We run several hydropower stations and want a wheeled indoor inspection robot that patrols the cabinet galleries and watches lamps, switches and gauges by camera.
The rounds are walked by hand today, and night rounds get missed.

1. Ten robots a year.
2. It follows our 50 mm magnetic floor tape, reads the RFID tags on it, and sees our stop marks: 75 mm wide, centred 70 mm left of the tape as you face the oncoming robot.
3. Patrol speed 0.5 m/s. Six hours on a charge at a mean draw of 100 W.
4. Floors have 10 mm dips and ramps of 1:12. On level floor, everything but the wheels stays 20 mm clear.
5. It passes 800 mm doors and 1.8 m lintels, and turns back in a 1.1 m aisle.
6. No more than 70 kg.
7. From 1 m away it sees anything 1.0 to 2.5 m above the floor, on both sides, without turning its base. Leave 0.3 kg for a second instrument beside the lens.
8. People work there. At patrol speed it stops before touching them; if touched, it stops. Stop functions to ISO 13849-1, category 3. It keeps its feet down if power fails at speed.
9. Visitors will grab the head: 50 N must not break its drive.
10. It charges at our dock: two sprung contacts 168 mm above the floor, 90 mm between centres, reaching 60 mm out, 24 V and 10 A.
11. Station fitters service it with hand tools. The battery comes out with the main covers on, and one person can roll a dead robot away.
12. A white field on the front for upright lettering, 130 x 500 mm.
13. Dry, dusty halls up to 40 °C.

The maker is a small machine builder with sheet-metal, welding, machining, woodworking, plastics, printing and electronics shops. Moulders, foundries, extruders, forges, gear cutters, spring makers and platers are within reach.

## Design

**What the galleries ask**

I allow 55 kg; the pieces add up to about 59 kg, so I calculate with 59 kg (579 N), with its centre about 384 mm high. Both figures are estimates until a robot is weighed.

- Ramp: 579 / 12 = 48 N of pull.
- Foot of a ramp: with castors 424 mm apart, the floor at mid-length drops 212 / 12 / 2 = 8.8 mm below them. With the 10 mm dips, the drive wheels need more than 10 mm of travel.
- Energy: 6 h x 100 W = 600 Wh.

**Decisions**

1. **Turning back in the aisle.** Two driven wheels stand on the middle axle, 400 mm apart, with a castor at each corner. The base is 660 mm long and 548 mm wide over its safety edges, and turns inside a circle of about 756 mm. A steered front wheel with a fixed axle 120 mm from the tail would swing the nose corners on a 561 mm radius, or 1,122 mm across. That is too much for the aisle.

2. **Keeping grip in a dip.** Rigid drive wheels between four castors would hang free over a 10 mm dip. Each drive therefore sits on a swing arm with 11.6 mm of tyre travel down and 11.8 mm up.
   - The spring is squeezed 18 mm at 7.4 N/mm, giving 133 N. With the drive's own weight, each tyre presses with about 107 N, and 82 N in a 10 mm dip.
   - Grip in the dip at a friction of 0.6 is 2 x 82 x 0.6 = 98 N, against 48 N for the ramp.
   - The castors carry the other 365 N. Locked tyres pull 128 N, and 128 x 0.384 = 49 N m. Lifting the rear castors takes 579 x 0.178 - 214 x 0.182 = 64 N m, so they stay down on a flat floor. On a ramp's crest the tyres press with about 129 N each, and that margin is gone.

3. **Two motors in line.** Each gear motor reaches to 8 mm from the robot's centre, so the wheel bearings must fit inside a dished wheel. A plain wheel outside its bearings would end 242 mm from the centre and its end screw at 252, with the skirt's inner face at 244.
   - Two 6204 bearings in a turned housing carry the C45 axle, so the gearbox's shaft carries torque only.
   - The ramp needs 48 / 2 x 0.075 = 1.8 N m per wheel. The 60 W motor with 40:1 gives 0.19 x 40 x 0.8 = 6.1 N m; I rate it at 5.
   - 3,000 / 40 = 75 rpm gives 0.59 m/s on 150 mm tyres.
   - The spring brake is rated at 0.12 N m, which makes 0.12 x 40 / 0.8 = 6.0 N m at the wheel. Both wheels then pull 160 N at most, and 160 x 0.384 = 61 N m is too close to those 64 to count on while the centre is estimated. A brake of 0.4 N m would give 20 N m and lift the rear castors above a friction of 0.78. With the castors moved out, as they must be, lifting takes 579 x 0.234 - 214 x 0.238 = 85 N m.

4. **Energy low down.** Lead-acid at about 35 Wh/kg, used to half its charge, would weigh 34 kg and bring the robot to about 86 kg. A 24 V, 30 Ah lithium iron phosphate pack holds 720 Wh in 7.5 kg and stands on the deck.

5. **Stopping before contact, and at contact.** A safety laser scanner looks through a slot 150 mm above the floor. Two ultrasonic heads watch below its plane.
   - At 1 m/s² the robot stops from 0.5 m/s in 0.125 m, plus reaction. The protective fields are 0.5 and 0.8 m.
   - Safety edges alone would yield only 7 mm, while a stop from the 0.15 m/s creep takes an estimated 16 mm. Bands and skirts therefore hang on one frame that slides 25 mm fore and aft and trips after 5 mm.
   - The centring spring gives 40 N at that point; friction brings it to about 45 N.
   - The flanks can't give way sideways, so they carry safety edges.

6. **A light tower.** Four 20 x 20 x 1.5 mm steel posts carry the shelves and head; the skin bears none of that load. A skin of 1.5 mm steel weighs 11.8 kg/m², against 3.2 for 3 mm ABS, and that weight would sit high. A 50 N push at the head bends a post with about 12.5 N x 945 mm = 11.8 N m, or about 25 MPa where the lowest nut hole weakens it.

7. **Seeing from 1.0 to 2.5 m.** A lifting mast would add a moving column and weight at the top. With the lens fixed at 1,415 mm, the camera needs 23° down and 47° up at 1 m. I give it 30° and 60°, and ±170° of pan, so no slip ring is needed.

8. **A head that holds still but gives way.** Pan and tilt each have the same kind of drive: a NEMA 17 stepper, a 2:1 belt and a 40:1 worm. The worm's lead angle of 4.4° holds the head without a brake: its tangent, 0.08, is below the 0.12 of greased bronze on steel.
   - Tilt: 0.3 kg at 68 mm needs 0.20 N m, the camera 0.05, and lens parts and covers an estimated 0.1, against a rating of 0.6. At an efficiency of 0.3 that rating asks 0.6 / (80 x 0.3) = 0.025 N m of a 0.26 N m motor. Pan, rated at 1 N m, asks 0.042.
   - A 50 N hand 100 mm out makes 5 N m. Each bronze worm wheel is therefore the disc of a slip clutch. Pan slips at 930 N x 0.12 x 2 x 14 mm = 3 N m, tilt at 960 x 0.12 x 2 x 9 mm = 2 N m. At 3 N m a tooth bears 3 / 0.020 = 150 N, or 150 / (8 x 1 x 0.39) = 48 MPa at its root; cast phosphor bronze yields at about 140.
   - At the head's top the same hand loads the upper pan bearing with 50 x 264 / 28 = 471 N.

9. **Cables through a turning neck.** Tilt and camera leads pass the 16 mm bore of the pan shaft, with three loose turns below it. A bow under the hood serves the tilt. Ducts on the posts take leads up from the base, and grommets line the cable holes in the deck and the upper shelf. All controls sit on a plate on the frame, so the rear shell comes off without unplugging anything.

**Making ten a year**

- Shells, side panels and bands: ABS formed over plugs, then routed. Flanks have 2 to 3° of draft and the main corners a 20 mm radius. Injection moulds would not pay at ten sets.
- Chassis, swing arms, brackets, shelves and bumper frame: laser-cut and bent steel of 3 and 5 mm, aluminium of 2 and 4 mm. The steel chassis, arms and tower frame are welded.
- Housings, wheels and shafts: turned. Yoke arms and worm holders: milled 6061.
- Head, neck and top cap: sintered PA12 with 2.5 to 3 mm walls and no tools.
- Worm wheels: hobbed phosphor bronze on hardened C45 worms.
- Bought: gear motors, steppers, castors, battery, camera, computer, safety relay, sensors, bearings and belts.

**Assembly and service**

1. Weld the risers, lugs and hangers to the chassis, then fit the bumper frame, its spring and switches.
2. Build each drive on the bench and pin it under the deck.
3. Add castors, scanner, dock contacts, controller and battery, then the skirts.
4. Bolt on the tower frame with its shelves and controls.
5. Build pan unit and head on the bench, set belts and clutches, and fit them as one column.
6. Lay the harness; fit side panels, hatches, shells and bands.

The battery lifts out through a lower hatch. Screwing down the two stop nuts lifts the drive wheels, and the robot rolls on its castors.

**Check against the brief**

1. Ten a year: met by the processes; not costed.
2. Tape, tags, marks: sensors fitted, the mark sensor 68 mm off centre; reading to be tested.
3. Speed: met, 0.59 m/s. Run time: 7.2 h at 100 W with a new battery, which must be replaced below 600 / 720 = 83% of its capacity; the draw is to be measured.
4. Dips and ramps: met where the edges slope, 11.6 mm of travel; square-edged dips stay open (see below); with the castors moved out, a ramp's foot takes 268 / 12 / 2 = 11.2 of it, to be tested. Clearance: met, 23.8 mm under the lowest screw heads.
5. Doors, lintels, aisle: met, 548 mm wide, 1,630 mm high over the aerial, 756 mm turning circle. With the castors moved out it is 736 mm wide and turns within 1,007 mm, to be tested with the smaller scanner field.
6. Mass: met, about 59 kg; the wider base, tower sensors and touch cover must keep to the other 11 kg.
7. View: met. Instrument: the tilt drive has the torque for 0.3 kg; a mount and a way for its lead are still missing. The camera's cradle must carry the mount out beside the lens, and the pan shaft's cable insert needs a fourth hole.
8. Stopping distance: met by calculation near the floor, to be tested; missed above the scanner's plane. Stop on touch: met by estimate at the bumper, 16 of the 20 mm left after it trips, and at the flanks' edges, 6 of 7 mm in turns at 15° a second, both to be tested; missed on tower and head, which feel nothing. Both need a pressure-sensitive cover on the safety relay, with more give than the 16 mm stop from the creep. For the head's, the aerial must move outward and the pan shaft's cable insert needs one more hole. Category 3: laid out for it, to be validated. Power failure: met on a flat floor at a friction of 0.6, 49 against 64 N m; on a ramp's crest the rear castors may lift. With the castors moved out and 135 N on each tyre at the crest, the spring brakes must give less than (579 x 0.234 - 270 x 0.238) / 0.384 / 2 x 0.075 = 7.0 N m a wheel, yet at least 107 x 0.6 x 0.075 = 4.8, or the stop from the creep outgrows its 16 mm. They give 6.0 by calculation; their spread is to be tested.
9. Grabbed head: the clutches slip in time by calculation; their settings and the set screw on the tilt shaft are to be tested.
10. Dock: position and reach met. The plates lie 42 mm inside the rear band and are 70 x 30 mm. The contacts land on the plates' flush centre screws, so 10 A is to be tested.
11. Service: met with hex keys, spanners, screwdrivers and pliers. The hatch is 229 mm wide at the top of the battery, which needs 197; on its castors the robot takes 48 N up a ramp, plus rolling.
12. Lettering: met, 158 mm wide at its narrowest and 614 mm high.
13. Dust and heat: the fan has a filter, the rear vents have none; both dust and 40 °C are to be tested.

Trade-offs I accept, save the first three:

- **Side push.** With the castors trailing inward, a push at the stop button, 1,170 mm up, topples it at about 579 x 140 / 1,170 = 69 N. A fifth of its weight, 116 N, would need castors 94 mm further out on each side, which leaves 32 mm a side in the doors. They must go there, with bands and skirts. From behind, 579 x 178 / 1,170 = 88 N topples it, so they must also move 56 mm further out at each end; the robot still turns within 2 x √(368² + 344²) = 1,007 mm. For doors and aisle the scanner's creep field, 0.1 m round the corners, has to shrink, and turns must slow down to suit the flanks' edges.
- **Square steps.** Above about 5 mm they stall the 75 mm castors. A square 10 mm edge takes about 0.93 x 214 = 199 N at the front pair, which bears 214 of the castors' 365 N as they trail, against 128 N of grip. The buyer must say whether dips and sills have sloped edges; if not, the castors must be larger.
- **Overhangs.** Nothing watches for objects above the scanner's plane. Category 3 sensors on the tower must cover the path up to the aerial's tip; their number and places have to be worked out.
- **Reversing.** Backward it only creeps.

**Open points, not yet in the model below**

- No release without them: castor base, tower sensors, touch cover, the buyer's answer on sloped edges.
- Can follow: the instrument's mount and lead.

design.py (build123d, millimetres) builds the pieces and their assembly, and ends with product, the parts list, where each made piece names the folder of its shop programs. Part 1 of 5:

FILE: design.py
"""Tape-guided indoor inspection robot: two sprung drive wheels, four castors, a floating bumper, a tower and a pan-tilt camera head."""

import functools
import math

from build123d import *


# ---- Stock
STEEL_T, PLATE_T, ALU_T, YOKE_T = 3, 5, 2, 8  # sheet and plate
SHELL_T, PANEL_T, PRINT_T, SIGN_T, CONTACT_T = 3, 2.5, 2.5, 2, 4  # formed ABS, printed walls, acrylic and brass
CLEAR = {3: 3.4, 4: 4.5, 5: 5.5, 6: 6.6, 8: 9}  # ISO 273 medium
LOOSE = 6.5  # for M5 screws that go into welded or formed pieces
PITCH = {3: 0.5, 4: 0.7, 5: 0.8, 6: 1, 8: 1.25}
BEARING_GRIP, SMALL_GRIP, DOWEL_GRIP, LEAD_IN = 0.02, 0.01, 0.02, 0.4  # N7 and M7 seats for outer rings, each against a shoulder; chamfer of bores
SPIGOT_SHORT = 0.6  # a spigot ends this far inside its plate, which may be rolled 0.4 thin
CLIP_W, FLAT_W, FLAT_DEEP = 0.75, 6, 0.5  # DIN 6799 grooves; flats for set screws
RIVET_HOLE, RIVET_HEAD, NUT_RELIEF, STANDOFF_HOLE, PLUG_HOLE = 7, 0.6, 10, 4.2, 10
CLINCH = {4: (5.4, 7.9, 2), 5: (6.4, 8.7, 2), 6: (8.7, 11, 4)}  # self-clinching nuts: hole, body, height
WELD_NUT, P_CLIP = (10.5, 14, 6.5), (5, 10.5, 1.2)  # DIN 929 M8: hole, flats, height; nylon clip: cable, its distance from the screw, band

# ---- Axes
TRACK, WHEEL_D, WHEEL_W = 400, 150, 40
AXLE_Z = WHEEL_D / 2
CASTOR_X, CASTOR_Y, CASTOR_H, CASTOR_D, CASTOR_TRAIL = 170, 212, 100, 75, 30
CASTOR_HOLES = (61.5, 51.5)  # the castor's top plate
TOWER_TOP, TILT_Z, HEIGHT = 1275, 1415, 1500
PAN_RANGE, TILT_RANGE, PAN_OVERTRAVEL, TILT_OVERTRAVEL = (-170, 170), (-30, 60), 5, 2

# ---- Skirt and bumper band
SKIRT_Z, SKIRT_TOP, SKIRT_W, SKIRT_R = 45, 95, 246, 20
SKIRT_FRONT, SKIRT_CORNER = 325, 283
NOSE_SCREW_X, NOSE_SCREW_Z = 93, 70
NOSE_W = 155  # half the flat front
DRAFT, BAND_DRAFT = 2, 3  # plan angles of the formed sides
BAND_Z, BAND_TOP, CHIN_Z, BROW_Z = 97, 275, 135, 207
BAND_FRONT, BAND_W, BAND_CORNER, CORNER_R = 330, 244, 288, 20  # depths
BAND_ROWS = [(BAND_Z, NOSE_W, 327, BAND_W, BAND_CORNER), (CHIN_Z, NOSE_W, BAND_FRONT, BAND_W, BAND_CORNER),  # height, half nose, front, half width, corner
             (BROW_Z, NOSE_W, BAND_FRONT, BAND_W, BAND_CORNER), (BAND_TOP, 160, 305, 239.5, 267)]
LAMP = [(12, 169), (30, 169), (47, 183), (85, 183), (85, 202), (41, 202), (12, 176)]  # along the bevel, height
LAMP_FLANGE_Z = (164, 206)
SCAN_SLOT, SCAN_Z = 24, 150  # the slot across nose and bevels, and the scanner's plane
SCAN_END = 210  # it runs on into the flanks, so that the scanner sees 98 degrees to each side
EDGE, EDGE_Z, EDGE_Y = (16, 15), 184, (2, 274)  # safety edges at the band's widest: width, height
EDGE_LEAD_Y, EDGE_HOLE = sum(EDGE_Y) / 2, 10  # the lead and its plug pass through the band
LIP_GAP, LIP_GLUE, APRON_T, APRON_INSIDE = 2, 0.15, 2, [(207, 160), (182, 160), (182, 226), (140, 256)]  # the band's lip slides under an apron round the tower's foot
APRON_HOLES = [(s * 198, -228) for s in (1, -1)]  # tooling holes, inside the tower
CONTACT, CONTACT_X, CONTACT_Z, CONTACT_PITCH, TERMINAL_HOLE = (70, 30), 45, 168, 44, 16  # charging plates
DOCK_WINDOW, DOCK_WALL, DOCK_Y, EYE_X = (272, 40), (264, 57), 284, 112  # the plates and two obstacle sensors look out through the rear band
DOCK_SCREWS, DOCK_WAIST = [(s * x, 234) for s in (1, -1) for x in (82, 112)], 258

# ---- Bumper frame: it carries bands, skirts and floor bracket, and slides fore and aft
# It gives way at 45 N and trips after 5. Creeping at 0.15 m/s, the robot stops in 16 of the 20 that are left.
FRAME_Z, FRAME_T, FRAME_GAP, STROKE = 114, 4, 1.5, 25
FRAME_MID, FRAME_INSIDE, TAB_W, TONGUE_W = FRAME_Z + FRAME_T / 2, [(223, 273), (205, 286)], 40, 40
BAND_SCREW_Y, BAND_SCREW_Z, SKIRT_SCREW_Y, SKIRT_SCREW_Z = (100, 190), 150, 60, (59, 81)
GLIDE_X, GLIDE_Y, GLIDE_D, GLIDE_BOSS, GLIDE_PLAY = 98, 205, 28, 14, 0.2
CAGE, CAGE_Y, CAGE_SCREW_X = (70, 76), 220, 27.5
BUMPER_SPRING = dict(wire=1.6, outer=18, active_coils=15, free_length=95, fitted_length=60)  # 35 N at rest, 60 at the end of the stroke
LOBE_Y, LOBE_H, LOBE_FLAT, LOBE_RAMP = 206, 4, 4, 35  # at rest two lobes hold the switches shut
SWITCH_HOLES, SWITCH_T, SWITCH_SPACER = [(-11.1, 5.15), (11.1, -5.15)], 10.3, 9  # V3 microswitch
LEVER_HINGE, LEVER_ROLLER, ROLLER_D = (-11.5, 8.2), (25, 3.6), 4.8
LEVER_FREE, LEVER_SWING, LEVER_PRESSED = 6.9, 6.8, 5.8  # degrees

# ---- Tower
TOWER_Z, TOWER_W, TOWER_CORNER, BEVEL_W, BEVEL_DEEP, LEAN = 285, 235, 228, 75, 42, 7.1  # at its foot
RAKE, RETURN, LAP = 6.5, 40, 26  # slope of the front; the shell's return and its lap on the side panel
WAIST_Z, SHOULDER_Z, SHOULDER_W, SHELL_Z = 1000, 1262, 92, 283
SIGN_Z, SIGN_W = (289, 899), (300, 158)
GRILLE_Z, GRILLE_H, GRILLE_W, GRILLE_RIM = 1120, 202, (85, 131), 17
SLOTS, SLOT_PITCH, SLOT_W = 13, 14.5, 3.5
GRILLE_SCREWS = [(s * x, y) for x, y in ((55, 89), (36, -89)) for s in (1, -1)]
FAN_Y, FAN_PITCH, SPEAKER_Y, SPEAKER_D, CARRIER_H = 45, 50, -45, 50, 9
PLINTHS, PLINTH_H, PLINTH_RIM = [(325, 865), (905, 1242)], 11, 32
PANEL_Z, PANEL_IN, SHELL_SEAT = (282, 1251), 2.8, 6.4  # its face lies back from the corners; a shell screw's head over the post
REAR_DEVICES = {"stop": (1170, 22.3), "reset": (1112, 22.3), "brake": (1066, 22.3), "isolator": (1005, 22.3), "socket": (950, 20.2)}  # height, hole
REAR_WINDOW, REAR_WINDOW_Z, ISOLATOR_PIN = (80, 276), 1064, (3.2, 17)  # size and place of its locating pin
STOP_PLATE_W, STOP_PLATE_GAP, STOP_SCREW_X, STOP_SCREW_Y = 110, 1, 35, (143, 98)  # it stands behind the shell, from the upper shelf to the crown
VENTS, VENT_Z, VENT_PITCH, VENT = 6, 380, 20, (200, 8)
RIDGE_Y, RIDGE_TOP = (82, 112, 128, 138), 1300  # the rise behind the neck
AERIAL_AT, AERIAL_L, AERIAL_STUD = (20, 140), 330, 6  # behind the head's sweep
CAP_SCREWS = [(x, y) for x in (88, -88) for y in (-75, 75)]

# ---- Tower frame
POST, POST_WALL, POST_FROM_SEAM = 20, 1.5, 14
SHELL_SCREW_Z, SHELF_Z, SHELF_SCREW_UP = (340, 620, 960, 1190), (570, 870), 20
CROWN_Z, CROWN, TOP_PLATE = 1225, (220, 212), (208, 184)
FOOT_X, FOOT_BOLT_X, FOOT_BOLT_Y = (194, 230.5), 207, (-130, 0, 130)
RAIL_Y, RAIL_L, RAIL_SCREW_X = (88, -18), 320, 153  # top-hat rails 35 x 7.5, EN 60715, for power and for the stop circuit
COMPUTER_Y, COMPUTER_HOLES, ROUTER_Y, ROUTER_HOLES = -130, (186, 80), 65, 116
BOARD, BOARD_R, BOARD_Y, BOARD_HOLES, BOARD_T, STANDOFF_H = (130, 90), 3, -55, [(x, y) for x in (60, 0, -60) for y in (40, -40)], 1.6, 8
BOARD_PLUGS = {"supply": (44, 36), "safety loop": (28, 36), "charge relay": (14, 36), "pan motor": (-16, 36), "tilt motor": (-42, 36),  # only plugs with the same pin-out are alike
               "pan home": (-46, -36), "tilt home": (-30, -36), "dock": (-14, -36), "fan": (28, -36)}
USB_SOCKET = (-65, -13.6, 5)  # on the processor module
SHELF_GROMMETS = [(100, 10), (-100, 10), (88, 105), (-88, 105)]  # in the upper shelf
DUCT, DUCT_Z = (20, 25, 200), 390  # a wiring duct on each post leads past the lower shelf
GROMMET_HOLE, GROMMET_BORE = 35, 28
TIE_Y, TIE_UP, TIE_WAIST, TIE_SCREWS = 7, 118, 14, [(11, 20), (-11, 20)]  # stay for the head's cables
NECK_CABLES = [(-1, 4, 4), (4, 2.5, 3), (0, -4, 5)]  # tilt motor, tilt home and camera in the pan shaft: x, y, size
COIL_R, COIL_Z, COIL_TURNS = 50, (1018, 1140), 3  # their slack below the pan shaft

# ---- Chassis
DECK_Z, WALL_X, WALL_Y, WALL_TOP, LEDGE_X = 130, 229.5, 216, 275, 192
DECK_Y, DECK_RIM = 246, 14  # over the castors the walls are only a rim, which stays under the scanner's plane
WALL_HOLE, WALL_HOLE_Y, WALL_HOLE_Z = (90, 44), (-EDGE_LEAD_Y, 0, EDGE_LEAD_Y), 228
DECK_TOP, FOOT_TOP, PLATE_Z = DECK_Z + STEEL_T, WALL_TOP + PLATE_T, CROWN_Z + PLATE_T
DECK_GROMMETS = [(125, -85), (56, 142), (-125, -85), (-56, 142)]
RISER, ARCH = (96, 68), (172, 66, 168)  # a castor's channel; a wheel arch's inner edge, half length and top
FLOOR_X, FLOOR_Y, FLOOR_Z, FLOOR_W, FLOOR_H = -68, (-320, -274), 24, 74, 24  # it hangs just behind the skirt; 10 are left with the front castors in a dip of 10
FLOOR_LEG_X, FLOOR_LEG_Y, FLOOR_FLANGE = (-83, -55), -252, (50, -194)  # width and end of its top flange
BUFFER_X, BUFFER_D, BUFFER_H = -58, 20, 20  # the bracket gives way on them if it meets something on the floor
BUFFERS = [(BUFFER_X - 13, -230), (BUFFER_X + 13, -230), (BUFFER_X, -206)]
FLOOR_SENSOR, FLOOR_SENSOR_Y, FLOOR_SENSOR_HOLES = (50, 40, 20), -298, 40
# Two ultrasonic heads look out under the skirt for what lies below the scanner's plane. Their beams cross, and fan out 32 degrees to each side.
SONAR, SONAR_AT, SONAR_TOE, SONAR_HOLES = (18, 34, 18), (14, -274, 44), 15, [(0, 1), (0, -10)]
SONAR_LEG, SONAR_PAD, SONAR_SCREWS = (30, -208), (50, -288, -254), [(7.5, -188), (-7.5, -188)]  # width, place; width, ends
GUIDE_Y, GUIDE_HOLES, GUIDE_SCREW_Z, TAG_Y, TAG_Z, TAG_HOLES = -118, 80, 62, -80, 42, 70
SCANNER, SCANNER_Y, SCANNER_Z, SCANNER_HEAD = (80, 80, 95), -252, SCAN_Z - 28, 40  # it hangs head down
SCANNER_BACK, SCANNER_SCREWS = SCANNER_Y + SCANNER[1] / 2, [(x, z) for x in (28, -28) for z in (173, 206)]
BATTERY, BATTERY_Y, STRAP_W, STRAP_R, STRAP_SCREW_X = (166, 197, 171), 8, 40, 4, 102
PAD_T, PAD_ROOM = 6, 4  # the foam under the strap, free and squeezed
CONTROLLER_Y, CONTROLLER_HOLES, HUB_AT, HUB_HOLES = -136.5, (134, 60), (132, -128), 104

# ---- Suspension: the robot stands on its four castors, and each drive hangs on a swing arm
# A soft spring of 133 N and the drive's own weight press each tyre down with 107 N, and with 82 in a dip of 10; it follows the floor 11 up and down.
# The castors keep two thirds of the weight: it takes 64 N m to lift the rear ones, and locked tyres give 49 at a friction of 0.6.
PIVOT_X, PIVOT_Z, BUSH_D, PIN_GROOVE, LUG_GAP = 14, 103, 10, 6, 1.5
CHANNEL_W, CHANNEL_END, CHANNEL_TOP = 104, 4, 118
SEAT_X, SEAT_Y, SEAT_Z, SPRING_AT = 104, (36, 91), 71, (123, 72)  # the spring's seat: inner end, sides, top face
SPRING = dict(wire=3.2, outer=30, active_coils=7.5, free_length=77, fitted_length=DECK_Z - SEAT_Z)
GUIDE_D, GUIDE_H, GUIDE_BORE, GUIDE_THREAD = 20, 47.5, 8.5, (8, 16)
BOLT_SLOT = (16, 13)  # in the deck, along the arm: the stop bolt swings in it
BUMP_T, DROOP, STOP_WASHER_D = 4, 7.5, 24  # screwed down, the stop nuts lift the wheels, and the robot rolls on its castors
BUMP_EDGE = SPRING_AT[0] + GUIDE_D / 2 - PIVOT_X
ARM_RANGE = [round(math.degrees(math.asin((stop - PIVOT_Z) / math.hypot(BUMP_EDGE, z - PIVOT_Z)) - math.atan2(z - PIVOT_Z, BUMP_EDGE)), 2)
             for z, stop in ((DECK_TOP + DROOP, DECK_TOP), (SEAT_Z + GUIDE_H + BUMP_T, DECK_Z))]

# ---- Wheel drive, measured outward along the axle from the gearbox's face
GEARBOX_X, DRIVE_PCD, NOSE_D, SPACER_D, SPACER_L, RIM_D = 150, 70, 54, 27, 9, 130
AXLE_D, AXLE_BEARING, PILOT_L = 20, (20, 47, 14), 4  # 6204
WAVE_WASHER, SEAT_PLAY = (39.2, 46.6, 0.6, 2.2), 0.01  # 90 N on the outer rings, which slide in an H7 seat; 3.9 high when free
BEARING_AT = [PILOT_L + WAVE_WASHER[3] + k * (AXLE_BEARING[2] + SPACER_L) for k in (0, 1)]
HUB_FROM = BEARING_AT[1] + AXLE_BEARING[2] + SPACER_L
HUB_TO, RIM_FROM = HUB_FROM + 24, TRACK / 2 - WHEEL_W / 2 - GEARBOX_X
WHEEL_KEY, KEY_AT, WHEEL_HOLES = (6, 18), HUB_FROM + 11, (6, 80, 24)  # DIN 6885 A; count, circle, size
WHEEL_KEYWAY, SOCKET_KEYWAY, AXLE_THREAD = (3.5, 2.8), (4, 7.8), (8, 17)  # depth in shaft and hub; width, reach; size, depth

# ---- Worm drive of pan and tilt: z along the worm, x along the wheel's axis
MODULE, WHEEL_TEETH, WORM_PD, LEAD, HELIX, FACE = 1, 40, 13, 3.15, 4.4, 8
WORM_Y, WORM_OVER, WORM_L, JOURNAL_D, BACKLASH = 26.6, 13, 20, 5, 0.06  # centre distance; height over the seat
HOLDER_L, HOLDER_GAP, HOLDER_FOOT, HOLDER_SCREWS = 48, 34, 5, [(16.5, -12), (16.5, 12)]
HOLDER_DOWEL, HOLDER_DOWELS = 3, [(16.5, -20), (16.5, 20)]  # they set the centre distance
DOWEL_SLOT = (4, 3.02)  # the second stands in a slot along the worm, which takes up the error in their spacing
HOLDER_TOP, HOLDER_Y, WORM_BEARING = 11, (-10.5, 11, 22), (JOURNAL_D, 16, 5)  # front, back and toe; F625
BELT_Z, BELT_TEETH, PULLEY_TEETH = -37.5, 75, (16, 32)  # GT2
BELT_FREE = 2 * BELT_TEETH - sum(PULLEY_TEETH)
BELT_SPAN = (BELT_FREE + math.sqrt(BELT_FREE ** 2 - 8 * ((PULLEY_TEETH[1] - PULLEY_TEETH[0]) / math.pi) ** 2)) / 4
STEPPER_Z, STEPPER_OVER, STEPPER_HOLES, BRACKET_SCREW = -57, 27.5, 31, (9, -23)  # NEMA 17
BELT_SLOT = (10, 5)  # the motor's bracket slides to tighten the belt

# ---- Pan joint
PAN_BEARING, PAN_BORE, PAN_PCD, PAN_SPIGOT = (25, 37, 7), 16, 60, 44  # 6805
PAN_BEARING_Z = (PLATE_Z + 2, TOWER_TOP - 15)
PAN_SPACER, PAN_HUB_D = (29, PAN_BEARING_Z[1] - PAN_BEARING_Z[0] - PAN_BEARING[2]), 32
NECK_Z, YOKE_Z, FLANGE_D, FLANGE_PCD, YOKE_PILOT = TOWER_TOP + 2, TOWER_TOP + 6, 56, 42, 24
FINGER_Z, STOP_R, SHAFT_END, NECK_SEAL = 1190, 48, 1175, (28, 40, 7)
FINGER_PLAY, FINGER_TAB_R = 0.04, 10.3  # the home flag is milled to fit shaft and keyway
PAN_KEYWAY, PAN_THREAD, FLANGE_T, STOP_THREAD = (6, 2.5), (1.5, 14), 5, (5, 13)  # width, depth; pitch, length; size, depth
# Each worm wheel is the disc of a slip clutch, between a shoulder and a washer that is keyed to the shaft. Friction 0.12, greased.
PAN_SPRING = (25.4, 50, 1.25, 2.4)  # DIN 2093 C: bore, size, thickness, fitted height; 2.85 when free. 930 N, slips at 3 N m
TILT_SPRING = (8.2, 16, 0.9, 1)  # DIN 2093 A, two in series; 1.25 when free. 960 N, slips at 2 N m
CLUTCH_D, CLUTCH_FLAT = 28, 1
HOME_SLOT, HOME_FEET = 12.5, [(10, -9.5), (10, 9.5)]  # slotted light sensor

# ---- Neck and head, from the tilt axis
NECK_ROWS = [(NECK_Z - TILT_Z, 58, -31, 44), (-101.5, 54, -25, 41.5), (-65, 50, -25, 39), (-46, 50, -25, 39)]  # height, half width, front, back
NECK_SEAM, COVER_SCREW, COVER_SEAT = -8, (12, -103), 4.5
HOOD_R, HOOD_END, SLOT_HALF, SLOT_END = 61, 26, 54.5, 8
HEAD_FRONT, HEAD_BACK, HEAD_SEAM, HEAD_Z = 78, 75, 45, (-65, 66)  # depths
HEAD_W, FACE_W, EAR_X, EAR_D = (78, 104), (56, 63), 97, 40
CROWN_ROWS = [(HEAD_Z[1] - 6, 88, 74), (HEIGHT - TILT_Z, 46, 56)]  # height, half width, half depth
HEAD_VENTS, HEAD_VENT_Z, HEAD_VENT_H = [(-35, 30), (0, 32), (35, 30)], 75, 5  # middle, length
VENT_LAND = 1.2  # the vents' lips end blunt where they run out in the crown's slopes
RING_D, BEZEL_D, LENS_D, CUP_Y = 100, 68, 48, -68
WINDOW_T, GASKET_T, GASKET_ROOM = 2, 3, 2  # the foam ring, free and squeezed
LENS_SCREWS = [(x, z) for x in (16, -16) for z in (38, -38)]
HEAD_SCREWS, HEAD_SCREW_Y = (45, -42), -35
ARM_X, ARM_LIP_D, TILT_BEARING, TILT_SHAFT_X = 39, 16, (8, 19, 6), (27.5, 80)  # 698
ARM_SCREW_Y, ARM_DOWEL_Y, NECK_SCREWS = (-11, 21), 5, [(x, y) for x in (33, -33) for y in (-14, 24)]
ARM_THREAD, ARM_DOWEL, BRACKET_SINK = (4, 11), (4, 8), (8, 2.5)  # size, depth
CAMERA_W, CRADLE_T, HUB_SCREW_Y, SET_SCREW_X, FLAG_W, TILT_HOME_R = 50, 3, 11, 34, 5, 36
TILT_STOP_R, TILT_STOP_D, STOP_LUG_W = 27, 6, 14
HUB_FLOAT, FOOT_STOCK = 1, 0.5  # the right bearing alone locates the head; the arms' feet are milled
KEEPER_PCD, KEEPER_WASHER = 26, (3.2, 9, 0.8)  # two washers, ISO 7093 M3, keep that bearing's outer ring against its lip
CAMERA_PLUG, CAMERA_BOW, FLEX_BEND = (14, 27, 8), (-24, 55, -10), 4.2  # the lead bows across under the hood, from its clip on the left arm; radius in diameters

CUT, COMMON = Mode.SUBTRACT, Mode.INTERSECT
X, Y, Z = Vector(1, 0, 0), Vector(0, 1, 0), Vector(0, 0, 1)
HALF_TURN = Rot(0, 0, 180)
SIDES = [Location(), HALF_TURN]


# ======== Modelling aids
def tan(angle):
    return math.tan(math.radians(angle))


def polar(r, angle):
    return r * math.cos(math.radians(angle)), r * math.sin(math.radians(angle))


def at(point, axis=Z, x=None):
    """The place at point whose z is axis."""
    return Plane(origin=point, z_dir=axis, x_dir=x).location


def spot(place, x=0, y=0, z=0):
    return (place * Pos(x, y, z)).position


def way(place, x=0, y=0, z=1):
    return spot(place, x, y, z) - place.position


def grid(a, b):
    return [(s * a / 2, t * b / 2) for s in (1, -1) for t in (1, -1)]


def circle_of(pcd, count=4, start=45):
    return [polar(pcd / 2, start + k * 360 / count) for k in range(count)]


def mirrored(half):
    """A whole outline from its right half."""
    return half + [(-x, y) for x, y in half[::-1] if x]


def rod(d, z0, z1, places=((0, 0),), mode=Mode.ADD):
    with Locations(*[(p if isinstance(p, Location) else Pos(*p)) * Pos(0, 0, (z0 + z1) / 2) for p in places]):
        Cylinder(d / 2, abs(z1 - z0), mode=mode)


def bore(d, z0, z1, places=((0, 0),)):
    rod(d, z0, z1, places, CUT)


def blind(d, depth, places):
    """Tapped holes down from each place, with the tap drill's run-out."""
    bore(d, -depth, 1, places)
    bore(d - PITCH[d], -depth - 3 * PITCH[d], 0, places)


def countersink(d, places):
    with Locations(*[p * Pos(0, 0, -0.56 * d) for p in places]):
        Cone(0, 1.12 * d, 1.12 * d, mode=CUT)


def lead_in(d, *mouths):
    """Chamfers a bore on the z axis; a mouth is its z, and the way that it opens."""
    with Locations(*[at((0, 0, z), Z * out) for z, out in mouths]):
        Cone(d / 2 - LEAD_IN, d / 2 + 3 * LEAD_IN, 4 * LEAD_IN, mode=CUT)


def block(x0, x1, y0, y1, z0, z1, mode=Mode.ADD):
    with Locations(((x0 + x1) / 2, (y0 + y1) / 2, (z0 + z1) / 2)):
        Box(abs(x1 - x0), abs(y1 - y0), abs(z1 - z0), mode=mode)


def outline(points, r=0, inset=0):
    with BuildSketch() as shape:
        Polygon(*(points if sum(a[0] * b[1] - a[1] * b[0] for a, b in zip(points, points[1:] + points[:1])) > 0 else points[::-1]), align=None)
        if inset:
            offset(amount=-inset, kind=Kind.INTERSECTION)
        if r:
            fillet(shape.vertices(), r)
    return shape.sketch


def prism(sketch, z0, z1, plane=Plane.XY, mode=Mode.ADD):
    extrude(plane.offset(z0) * sketch, z1 - z0, dir=plane.z_dir, mode=mode)


def lathe(profile, mode=Mode.ADD):
    """Revolves (radius, z) points about z."""
    revolve(Plane.XZ * outline(profile), Axis.Z, mode=mode)


def groove(d, z, wide):
    """A clip's groove in a shaft on the z axis."""
    lathe([(d / 2, z), (d / 2 + 2, z), (d / 2 + 2, z + wide), (d / 2, z + wide)], CUT)


def strip(path, t, r=None):
    """Section of a sheet whose middle follows path, bent to the inside radius r."""
    path = [Vector(p) for p in path]
    ways = [(b - a).normalized() for a, b in zip(path, path[1:])]
    mitres = [Z.cross(a + b) / (1 + a.dot(b)) * (t / 2) for a, b in zip(ways[:1] + ways, ways + ways[-1:])]
    with BuildSketch() as section:
        add(outline([tuple(p - m)[:2] for p, m in zip(path, mitres)] + [tuple(p + m)[:2] for p, m in zip(path, mitres)][::-1]))
        for p, m, a, b in zip(path[1:], mitres[1:], ways, ways[1:]):
            inward = math.copysign(1, a.cross(b).Z)
            fillet(section.vertices().sort_by_distance(p + m * inward)[0], r or t)
            fillet(section.vertices().sort_by_distance(p - m * inward)[0], (r or t) + t)
    return section.sketch


def flange(a, b, angle, leg, t, back=12):
    """A flange folded up by angle along a to b, off a level sheet that lies to the left."""
    a, b = Vector(a), Vector(b)
    prism(strip([(-back, 0), (0, 0), polar(leg, angle)], t), -(b - a).length, 0, Plane(a, (b - a).cross(Z), a - b))


def slot(size, z0, z1, places):
    """Cuts slots of (length, width) along each place's y."""
    with BuildSketch(mode=Mode.PRIVATE) as shape:
        SlotOverall(*size, rotation=90)
    for place in places:
        prism(shape.sketch, z0, z1, Plane(place), CUT)


def hexagon(across, z0, z1, mode=Mode.ADD):
    prism(outline(circle_of(across / math.cos(math.pi / 6), 6, 0)), z0, z1, mode=mode)


def keyseat(size, place):
    """The outline of a round-ended key along x, standing on place."""
    with BuildSketch() as slot:
        SlotOverall(size[1], size[0])
    return place * slot.sketch


# ======== Faces and places that several pieces share
def tower_w(z):
    return TOWER_W - (z - TOWER_Z) * tan(LEAN)


def tower_corner(z):
    return TOWER_CORNER - (z - TOWER_Z) * tan(RAKE)


FORWARD = Vector(0, -1, tan(RAKE)).normalized()
UPWARD = Vector(-tan(LEAN), 0, 1).normalized()
SIDE = Plane((TOWER_W, 0, TOWER_Z), Y, Y.cross(UPWARD))
SEAM = Plane((0, RETURN - TOWER_CORNER, TOWER_Z), X, FORWARD)


def front(z):
    """The tower's front face at that height."""
    return Plane((0, -tower_corner(z) - BEVEL_DEEP, z), X, FORWARD)


def post_at(z, hand=1):
    """The front right (1) or front left (-1) post at that height: x points out, z runs up it."""
    y = RETURN - POST_FROM_SEAM - tower_corner(z)
    out, up = SIDE.z_dir, FORWARD.cross(SIDE.z_dir)
    point = Vector(tower_w(z) - (PANEL_IN + PANEL_T + POST / 2) / out.X, y, z)
    return at(*[(hand * v.X, v.Y, v.Z) for v in (point, up, out)])


def post_holes(heights, face, over=0, hands=(1, -1)):
    """Places on the outer (1) or inner (-1) face of the front posts."""
    return [at(spot(post_at(z, hand), face * (POST / 2 + over)), way(post_at(z, hand), face, 0, 0)) for hand in hands for z in heights]


def both_ends(places):
    return [turn * place for turn in SIDES for place in places]


def up_side(z):
    return (z - TOWER_Z) / UPWARD.Z


def side_outline(z0, z1, beyond):
    """A trapezoid on the tower's side whose edges run beside the seams."""
    return mirrored([(tower_corner(z) - RETURN + beyond, up_side(z)) for z in (z0, z1)])


def plinth_top(k):
    return side_outline(PLINTHS[k][0] + 5, PLINTHS[k][1] - 5, -13)


def hatch_screws(k):
    return side_outline(PLINTHS[k][0] + 25, PLINTHS[k][1] - 25, -31)


def band_side(y, hand, z=BAND_SCREW_Z):
    """A place on the front band's flank, with x upward."""
    return at((hand * (BAND_W + (BAND_CORNER - y) * tan(BAND_DRAFT)), -y, z), (hand, -tan(BAND_DRAFT), 0), Z)


def bevel(hand):
    """The band's bevel, where a lamp sits: x runs outward along it on the right, y is the height."""
    along = Vector(BAND_W - NOSE_W, hand * (BAND_FRONT - BAND_CORNER), 0).normalized()
    return Plane((hand * NOSE_W, -BAND_FRONT, 0), along, along.cross(Z))


def lamp(hand):
    return [(hand * u, z) for u, z in LAMP]


def grille_outline():
    return mirrored([(GRILLE_W[0] / 2, -GRILLE_H / 2), (GRILLE_W[1] / 2, GRILLE_H / 2)])


TILT = Pos(0, 0, TILT_Z)
PAN_DRIVE = at((0, 0, PLATE_Z - WORM_OVER), X, -Z)
TILT_DRIVE = TILT * Pos(ARM_X + YOKE_T + WORM_OVER, 0, 0)
DRIVES = [PAN_DRIVE, TILT_DRIVE]
STEPPER_X = [STEPPER_OVER - WORM_OVER, -STEPPER_OVER - YOKE_T - WORM_OVER]
STEPPER_AT = [(x, WORM_Y - math.sqrt(BELT_SPAN ** 2 - x ** 2)) for x in STEPPER_X]
WORMS = [drive * Pos(0, WORM_Y, 0) for drive in DRIVES]
STEPPERS = [drive * Pos(*xy, STEPPER_Z) * turn for drive, xy, turn in zip(DRIVES, STEPPER_AT, SIDES[::-1])]
HOLDER_HOLES = [[worm * at((-WORM_OVER, y, z), X) for y, z in HOLDER_SCREWS] for worm in WORMS]
DOWEL_HOLES = [[worm * at((-WORM_OVER, y, z), X) for y, z in HOLDER_DOWELS] for worm in WORMS]
BRACKET_HOLES = [[motor * at((STEPPER_OVER, s * BRACKET_SCREW[0], BRACKET_SCREW[1]), X) for s in (1, -1)] for motor in STEPPERS]
HOMES = [at((0, STOP_R, FINGER_Z + STEEL_T / 2 + HOME_SLOT), -Z, Y), TILT * at((-ARM_X, TILT_HOME_R, 0), X, Y)]
STOP_PLAY = math.degrees(math.asin((STOP_LUG_W + TILT_STOP_D) / 2 / TILT_STOP_R))
TILT_STOPS = [TILT * at((-ARM_X, *polar(TILT_STOP_R, a)), X) for a in (-TILT_RANGE[1] - TILT_OVERTRAVEL - STOP_PLAY, -TILT_RANGE[0] + TILT_OVERTRAVEL + STOP_PLAY)]
AXLES = [at((GEARBOX_X, 0, AXLE_Z), X, Y), at((-GEARBOX_X, 0, AXLE_Z), -X, Y)]
PIVOTS = [at((s * PIVOT_X, 0, PIVOT_Z), -s * Y, X) for s in (1, -1)]
SPRING_SEATS = [Pos(s * SPRING_AT[0], SPRING_AT[1], SEAT_Z) for s in (1, -1)]
CASTORS = [Pos(x, y, CASTOR_H) for x, y in grid(2 * CASTOR_X, -2 * CASTOR_Y)]
HUBS = [at((s * HUB_AT[0], HUB_AT[1], DECK_TOP), Z, -s * Y) for s in (1, -1)]
GLIDES, CAGE_SCREWS = grid(2 * GLIDE_X, 2 * GLIDE_Y), [(s * CAGE_SCREW_X, CAGE_Y) for s in (1, -1)]
LEVER = Pos(*LEVER_HINGE) * Rot(0, 0, LEVER_FREE - LEVER_PRESSED)
LOBE_X, ROLLER = GLIDE_X - TONGUE_W / 2 - LOBE_H, spot(LEVER, *LEVER_ROLLER)
SWITCHES = [at((s * (LOBE_X - ROLLER_D / 2 - ROLLER.Y), LOBE_Y + ROLLER.X, DECK_Z - SWITCH_SPACER - SWITCH_T / 2), s * Z, -Y) for s in (1, -1)]
SWITCH_SCREWS = [tuple(spot(p, *hole))[:2] for p in SWITCHES for hole in SWITCH_HOLES]
BAND_HOLES = [band_side(y, hand) for y in BAND_SCREW_Y for hand in (1, -1)]
EDGE_SEATS = [band_side(EDGE_LEAD_Y, hand, EDGE_Z) for hand in (1, -1)]
SONARS = [Pos(s * SONAR_AT[0], *SONAR_AT[1:]) * Rot(0, 0, -s * SONAR_TOE) * Rot(180, 0, 0) for s in (1, -1)]  # each looks along its y
SKIRT_HOLES = [at((s * SKIRT_W, -SKIRT_SCREW_Y, z), (s, 0, 0)) for s in (1, -1) for z in SKIRT_SCREW_Z]
SKIRT_HOLES += [at((s * NOSE_SCREW_X, -SKIRT_FRONT, NOSE_SCREW_Z), -Y) for s in (1, -1)]
PLATES, EYES = [[at((s * x, DOCK_Y, CONTACT_Z), Y, -X) for s in (1, -1)] for x in (CONTACT_X, EYE_X)]
PLATE_HOLES = [p * Pos(s * CONTACT_PITCH / 2, 0) for p in PLATES for s in (1, -1)]
SCANNER_HOLES = [at((x, SCANNER_BACK, z), Y) for x, z in SCANNER_SCREWS]
FLOOR_TOP = FRAME_Z - BUFFER_H
P_CLIPS = [at((BUFFER_X + 16, FLOOR_FLANGE[1] - 10, FLOOR_TOP - PLATE_T), -Z, -X), at((-38, GUIDE_Y, 98), -Y, Z), TILT * at((-ARM_X, 4, -85), X, Y)]  # floor bracket, guide hanger, yoke
P_CLIPS += [at((s * 9, SONAR_LEG[1] - PLATE_T / 2, 76), -Y, -s * X) for s in (1, -1)]  # sonar bracket
REAR = {name: HALF_TURN * front(z).location * Pos(0, 0, -SHELL_T - STOP_PLATE_GAP) for name, (z, _) in REAR_DEVICES.items()}
STOP_SCREWS = [[(s * STOP_SCREW_X, y) for s in (1, -1)] for y in STOP_SCREW_Y]
LOWER_CLINCH = [(x, COMPUTER_Y + y) for x, y in grid(*COMPUTER_HOLES)] + [(s * RAIL_SCREW_X, y) for y in RAIL_Y for s in (1, -1)]
UPPER_CLINCH = [(s * ROUTER_HOLES / 2, ROUTER_Y) for s in (1, -1)] + TIE_SCREWS + STOP_SCREWS[0]
CAP_PLUGS = [Pos(spot(p).X, spot(p).Y, TOWER_TOP) for p in BRACKET_HOLES[0]]
COVER_HOLES = [TILT * at((s * (ARM_X + YOKE_T), *COVER_SCREW), (s, 0, 0)) for s in (1, -1)]
STOP_HOLES = [Pos(*p, SHELF_Z[1] + 2 * ALU_T) for p in STOP_SCREWS[0]] + [at((*p, CROWN_Z - ALU_T), -Z) for p in STOP_SCREWS[1]]
BOARD_POSTS = [(x, BOARD_Y + y) for x, y in BOARD_HOLES]
HEAD_LEAN = Vector(HEAD_Z[1] - HEAD_Z[0], 0, HEAD_W[0] - HEAD_W[1]).normalized()
HEAD_HOLES = [at((s * (HEAD_W[0] - (z - HEAD_Z[0]) * HEAD_LEAN.Z / HEAD_LEAN.X), HEAD_SCREW_Y, z), (s * HEAD_LEAN.X, 0, HEAD_LEAN.Z), Y) for s in (1, -1) for z in HEAD_SCREWS]
LENS = at((0, CUP_Y, 0), -Y, X)


# ======== Skin
def plan(nose, ahead, w, corner, inset, whole=False, draft=DRAFT):
    """A level section of tower or band: flat front, bevels and drafted flanks; the front half or all of it."""
    half = [(nose, -ahead), (w, -corner)]
    half += [(w + corner * tan(draft), 0), (w, corner), (nose, ahead)] if whole else [(w + (corner + 20) * tan(draft), 20)]
    with BuildSketch() as section:
        add(outline(mirrored(half), inset=inset))
        fillet(section.vertices().filter_by(lambda v: abs(v.Y) > 50), CORNER_R - inset)
    return section.sketch


def tower_plan(z, inset, whole=False):
    """The front face narrows to the waist, and widens again round the grille."""
    waist = tower_w(WAIST_Z) - BEVEL_W
    nose = tower_w(z) - BEVEL_W if z <= WAIST_Z else waist + (SHOULDER_W - waist) * (z - WAIST_Z) / (SHOULDER_Z - WAIST_Z)
    return plan(nose, tower_corner(z) + BEVEL_DEEP, tower_w(z), tower_corner(z), inset / UPWARD.Z, whole)


@functools.cache
def tower_body(inset):
    with BuildPart() as body:
        loft([Pos(0, 0, z) * tower_plan(z, inset) for z in (SHELL_Z - 30, WAIST_Z, SHOULDER_Z + 15)], ruled=True)
    return body.part


ON_SEAM = SEAM.location.inverse()
SHELL_HOLES = [ON_SEAM * p for p in post_holes(SHELL_SCREW_Z, 1, SHELL_SEAT)]


def shell_face(z):
    """The shell's front face, where it stands at the height z."""
    return Plane(spot(ON_SEAM * front(z).location), X, Z)


def end_of_shell(z):
    return Plane(shell_face(z).origin, X, Y)


def shell_blank():
    """Lies on its seam, with the front face up."""
    with BuildPart() as shell:
        add(ON_SEAM * tower_body(0))
        add(ON_SEAM * tower_body(SHELL_T), mode=CUT)
        split(bisect_by=Plane.XY)
        split(bisect_by=Plane(ON_SEAM * Pos(0, 0, SHELL_Z)))  # level, over the apron
        split(bisect_by=end_of_shell(SHOULDER_Z), keep=Keep.BOTTOM)
        bore(LOOSE, -5, 2, SHELL_HOLES)
    return shell.part


def grille_window():
    return shell_face(GRILLE_Z) * outline(mirrored([(GRILLE_W[0] / 2 - GRILLE_RIM, 8 - GRILLE_H / 2), (GRILLE_W[1] / 2 - GRILLE_RIM, GRILLE_H / 2 - 8)]), 6)


def make_front_shell():
    with BuildPart() as shell:
        add(shell_blank())
        extrude(grille_window(), 5, both=True, mode=CUT)
        bore(CLEAR[4], -5, 2, [shell_face(GRILLE_Z).location * Pos(*p) for p in GRILLE_SCREWS])
    return shell.part


def rear_window():
    return shell_face(REAR_WINDOW_Z) * outline(mirrored([(REAR_WINDOW[0] / 2, s * REAR_WINDOW[1] / 2) for s in (-1, 1)]), 12)


def make_rear_shell():
    with BuildPart() as shell:
        add(shell_blank())
        extrude(rear_window(), 5, both=True, mode=CUT)
        with BuildSketch(shell_face(VENT_Z)):
            with GridLocations(0, VENT_PITCH, 1, VENTS):
                SlotOverall(*VENT)
        extrude(amount=5, both=True, mode=CUT)
    return shell.part


def make_stop_plate():
    """A channel on the frame for all the controls, so that no wire goes to the shell. Its face is z = 0, at the stop button."""
    here, w, middle = REAR["stop"].inverse(), STOP_PLATE_W / 2, -ALU_T / 2
    mid = spot(REAR["stop"], z=middle)
    low, high = [(z - mid.Z) / -FORWARD.Y for z in (SHELF_Z[1] + 1.5 * ALU_T, CROWN_Z - ALU_T / 2)]
    with BuildPart() as plate:
        block(5 - w, w - 5, low + 5, high - 5, -ALU_T, 0)
        for s, end, y in zip((1, -1), (low, high), STOP_SCREW_Y):
            flange((s * (7 - w), end, middle), (s * (w - 7), end, middle), -90 - s * RAKE, spot(REAR["stop"], 0, end, middle).Y - y + 8, ALU_T)
            flange(*[(s * w, v, middle) for v in (low + 12, high - 12)[::s]], -90, 16, ALU_T)
        for name, (_, d) in REAR_DEVICES.items():
            bore(d, -ALU_T, 0, [here * REAR[name]])
        bore(ISOLATOR_PIN[0], -ALU_T, 0, [here * REAR["isolator"] * Pos(0, ISOLATOR_PIN[1])])
        bore(CLEAR[5], -3, 1, [here * p for p in STOP_HOLES])
    return plate.part


@functools.cache
def side_body(inset):
    """A side panel's face, with two raised plinths."""
    with BuildPart() as body:
        block(-TOWER_CORNER, TOWER_CORNER, up_side(PANEL_Z[0]) - 15, up_side(PANEL_Z[1]) + 15, -40, -PANEL_IN - inset)
        for k in range(len(PLINTHS)):
            loft([Pos(0, 0, z) * outline(plinth_top(k), 18 + spread - inset, inset / math.cos(math.radians(15)) - spread)
                  for z in (-20, PLINTH_H - inset) for spread in [(PLINTH_H - z) * tan(15)]], ruled=True)
        fillet(body.edges().group_by(Axis.Z)[-1], 5 - inset)
    return body.part


def side_trim():
    return outline(side_outline(*PANEL_Z, LAP), 3)


def hatch_opening(k):
    return outline(plinth_top(k), 12, PLINTH_RIM)


def make_side_panel():
    with BuildPart() as panel:
        add(side_body(0))
        add(side_body(PANEL_T), mode=CUT)
        prism(side_trim(), -20, PLINTH_H + 1, mode=COMMON)
        for k in range(len(PLINTHS)):
            prism(hatch_opening(k), 0, PLINTH_H, mode=CUT)
            bore(LOOSE, 0, PLINTH_H, hatch_screws(k))
        bore(NUT_RELIEF, -2, 5, side_holes())  # clears the rivet nuts' heads
    return panel.part


def side_holes():
    return [SIDE.location.inverse() * p for p in post_holes(SHELL_SCREW_Z, 1, hands=[1]) + [HALF_TURN * p for p in post_holes(SHELL_SCREW_Z, 1, hands=[-1])]]


def hatch(k):
    with BuildPart() as lid:
        prism(outline(plinth_top(k), 14, 4), 0, ALU_T)
        bore(LOOSE, 0, ALU_T, hatch_screws(k))
    return lid.part


def make_lower_hatch():
    return hatch(0)


def make_upper_hatch():
    return hatch(1)


def make_sign_panel():
    with BuildPart() as sign:
        prism(outline(mirrored([(SIGN_W[0] / 2, 0), (SIGN_W[1] / 2, (SIGN_Z[1] - SIGN_Z[0]) / -FORWARD.Y)]), 12), 0, SIGN_T)
    return sign.part


def make_grille():
    with BuildPart() as grille:
        with BuildSketch():
            add(outline(grille_outline(), 10))
            for k in range(SLOTS):
                y = (k - SLOTS // 2) * SLOT_PITCH
                with Locations((0, y)):
                    SlotOverall(sum(GRILLE_W) / 2 + (GRILLE_W[1] - GRILLE_W[0]) * y / GRILLE_H - 2 * GRILLE_RIM, SLOT_W, mode=CUT)
        extrude(amount=SHELL_T)
        bore(CLEAR[4], 0, SHELL_T, GRILLE_SCREWS)
    return grille.part


def make_fan_carrier():
    fan_screws = [(x, FAN_Y + y) for x, y in grid(FAN_PITCH, FAN_PITCH)]
    with BuildPart() as carrier:
        prism(outline(grille_outline(), 10), -CARRIER_H, 0)
        prism(outline(grille_outline(), 6, 4), 3 - CARRIER_H, 0, mode=CUT)
        rod(11, -CARRIER_H, 0, GRILLE_SCREWS)
        rod(10, -CARRIER_H, -0.5, fan_screws)
        bore(5, -CARRIER_H, 0, GRILLE_SCREWS + fan_screws)  # for M4 inserts
        bore(56, -CARRIER_H, 0, [(0, FAN_Y)])
        bore(SPEAKER_D - 6, -CARRIER_H, 0, [(0, SPEAKER_Y)])
        bore(SPEAKER_D + 0.4, -CARRIER_H, 1 - CARRIER_H, [(0, SPEAKER_Y)])
    return carrier.part


def cap_body(wall):
    shoulder = [(7, 2.5), (11, 7), (TOWER_TOP - SHOULDER_Z, 13)]  # rise, setback
    with BuildPart() as body:
        loft([Pos(0, 0, z) * tower_plan(z, wall, True) for z in (SHOULDER_Z - 20, SHOULDER_Z)]
             + [Pos(0, 0, SHOULDER_Z + rise - wall * setback / 13) * tower_plan(SHOULDER_Z, wall + setback * (1 - wall / 13), True) for rise, setback in shoulder], ruled=True)
        foot, back = tower_w(TOWER_TOP) - 6 - wall, RIDGE_Y[3] - wall
        loft([Pos(0, 0, TOWER_TOP - 8) * outline(mirrored([(foot, RIDGE_Y[0] + 1.6 * wall - 6), (foot - 2, back)]), 6),
              Pos(0, 0, RIDGE_TOP - wall) * outline(mirrored([(foot - 1, RIDGE_Y[1] + wall / 2), (foot - 2, RIDGE_Y[2] - wall / 2)]), 4)], ruled=True)
    return body.part


def make_top_cap():
    seat, edge = PLATE_Z + PLATE_T, front(SHOULDER_Z).origin
    rim = [(y, SHOULDER_Z + 0.6 + (y + edge.Y) * tan(RAKE)) for y in (tower_corner(SHOULDER_Z) - RETURN, 200)]
    with BuildPart() as cap:
        add(cap_body(0))
        add(cap_body(SHELL_T), mode=CUT)
        prism(outline(mirrored([(200, seat)] + rim[::-1])), -150, 150, Plane.YZ, CUT)
        rod(16, seat, TOWER_TOP - 1, CAP_SCREWS)
        bore(10, seat + 4, TOWER_TOP + 5, CAP_SCREWS)
        bore(7.2, seat, seat + 4, CAP_SCREWS)  # for steel sleeves
        bore(PLUG_HOLE, -5, 0, CAP_PLUGS)  # a key reaches the screws that tighten the pan belt
        bore(PAN_SPIGOT + 5, TOWER_TOP - 5, TOWER_TOP)
        rod(20, TOWER_TOP - 7, RIDGE_TOP, [AERIAL_AT])  # boss for the aerial
        bore(14, TOWER_TOP - 12, RIDGE_TOP - SHELL_T, [AERIAL_AT])
        bore(CLEAR[AERIAL_STUD], RIDGE_TOP - SHELL_T, RIDGE_TOP, [AERIAL_AT])
    return cap.part


@functools.cache
def band_body(inset, run_on=0):
    """The front half of the band; run_on carries it past its trimmed edges."""
    def beyond(a, b):
        return [u + (u - v) * run_on / abs(a[0] - b[0]) for u, v in zip(a, b)]
    rows = [beyond(*BAND_ROWS[:2]), *BAND_ROWS[1:3], beyond(*BAND_ROWS[:1:-1])]
    with BuildPart() as body:
        loft([Pos(0, 0, z) * plan(*sizes, inset, draft=BAND_DRAFT) for z, *sizes in rows], ruled=True)
    return body.part


def band_blank():
    with BuildPart() as band:
        add(band_body(0))
        add(band_body(SHELL_T), mode=CUT)
        split(bisect_by=Plane.XZ.offset(0.5))
        bore(CLEAR[6], -5, 2, BAND_HOLES)
        bore(EDGE_HOLE, -5, 2, EDGE_SEATS)
    return band.part


def lamp_opening(hand, play=0):
    return outline(lamp(hand), 2.5 - play, play)


def band_opening(size, z):
    """In the nose's plane: x, and the height."""
    return outline(mirrored([(size[0] / 2, z + s * size[1] / 2) for s in (-1, 1)]), 8)


NOSE = Plane.XZ.offset(BAND_FRONT)


def make_front_band():
    with BuildPart() as band:
        add(band_blank())
        for hand in (1, -1):
            prism(lamp_opening(hand), -5, 2, bevel(hand), CUT)
        with BuildSketch(Plane.YZ):
            with Locations((-BAND_FRONT, SCAN_Z)):
                SlotOverall(2 * (BAND_FRONT - SCAN_END), SCAN_SLOT)
        extrude(amount=BAND_FRONT, both=True, mode=CUT)
    return band.part


def make_rear_band():
    with BuildPart() as band:
        add(band_blank())
        prism(band_opening(DOCK_WINDOW, CONTACT_Z), -5, 2, NOSE, CUT)
    return band.part


def band_top():
    return plan(*BAND_ROWS[-1][1:], 0, draft=BAND_DRAFT)

def make_band_lip():
    """Closes the band's top. It runs beside the foot bars, and its inner edge stays under the apron over the whole stroke."""
    w, ahead = FOOT_X[1] + LIP_GAP, WALL_Y + STROKE + LIP_GAP
    with BuildPart() as lip:
        prism(band_top(), 0, SHELL_T)
        prism(outline(mirrored([(w, -ahead), (w, ahead)]), 3), 0, SHELL_T, mode=CUT)
        split(bisect_by=Plane.XZ.offset(0.5))
    return lip.part


def make_apron():
    """Ties the foot bars together, and covers the band's lip round the tower's foot. Its edge lies a stroke behind the band's face."""
    with BuildPart() as apron:
        with BuildSketch() as shape:
            add(band_top())
            add(outline(mirrored([(BAND_FRONT, WALL_Y), (BAND_FRONT, -WALL_Y), (APRON_INSIDE[0][0], -WALL_Y), *[(x, -y) for x, y in APRON_INSIDE]])), mode=CUT)
            fillet(shape.vertices().filter_by(lambda v: v.Y > -WALL_Y - 1), 2)
        extrude(amount=APRON_T)
        bore(CLEAR[5], 0, APRON_T, APRON_HOLES)
    return apron.part


def lamp_lens(hand):
    with BuildPart() as lens:
        prism(lamp_opening(hand, 0.3), -SHELL_T, 0.5)
        prism(outline([(hand * u, LAMP_FLANGE_Z[k]) for u, k in ((9, 0), (84, 0), (84, 1), (9, 1))], 4), -SHELL_T - 3, -SHELL_T)  # glued flange
    return lens.part


def make_right_lamp_lens():
    return lamp_lens(1)


def make_left_lamp_lens():
    return lamp_lens(-1)


def make_charging_plate():
    holes = [Pos(s * CONTACT_PITCH / 2, 0, CONTACT_T) for s in (1, 0, -1)]
    with BuildPart() as plate:
        prism(outline(mirrored([(CONTACT[0] / 2, -CONTACT[1] / 2), (CONTACT[0] / 2, CONTACT[1] / 2)]), 5), 0, CONTACT_T)
        bore(CLEAR[4], -CONTACT_T, 0, holes)
        countersink(4, holes)
    return plate.part


def make_dock_carrier():
    """Holds the charging plates and the rear sensors on the deck, clear of the bumper."""
    w, top, back, toe = DOCK_WALL[0] / 2, DECK_TOP + DOCK_WALL[1], DOCK_Y - SHELL_T, DOCK_SCREWS[0][1] - 10
    with BuildPart() as carrier:
        block(-w, w, back, DOCK_Y, DECK_TOP, top)
        prism(outline(mirrored([(w, DOCK_Y), (w, toe), (74, toe), (74, DOCK_WAIST)])), DECK_TOP, DECK_TOP + SHELL_T)
        for x, y in [(0, DOCK_WAIST), *[(s * x, toe) for s in (1, -1) for x in (93, w - SHELL_T / 2)]]:  # ribs
            prism(outline([(y, DECK_TOP + SHELL_T), (back, DECK_TOP + SHELL_T), (back, top)]), x - SHELL_T / 2, x + SHELL_T / 2, Plane.YZ)
        bore(CLEAR[4], DECK_TOP, DECK_TOP + SHELL_T, DOCK_SCREWS)
        bore(CLEAR[4], -SHELL_T, 0, PLATE_HOLES)
        bore(TERMINAL_HOLE, -SHELL_T, 0, PLATES)  # a terminal's nut bears on the plate itself
        bore(18.4, -SHELL_T, 0, EYES)
    return carrier.part


def make_skirt():
    w, ahead = SKIRT_W - ALU_T / 2, SKIRT_FRONT - ALU_T / 2
    with BuildPart() as skirt:
        prism(strip(mirrored([(w, -0.5), (w, -SKIRT_CORNER), (NOSE_W, -ahead)]), ALU_T, SKIRT_R), SKIRT_Z, SKIRT_TOP)
        bore(LOOSE, -3, 1, SKIRT_HOLES)
    return skirt.part
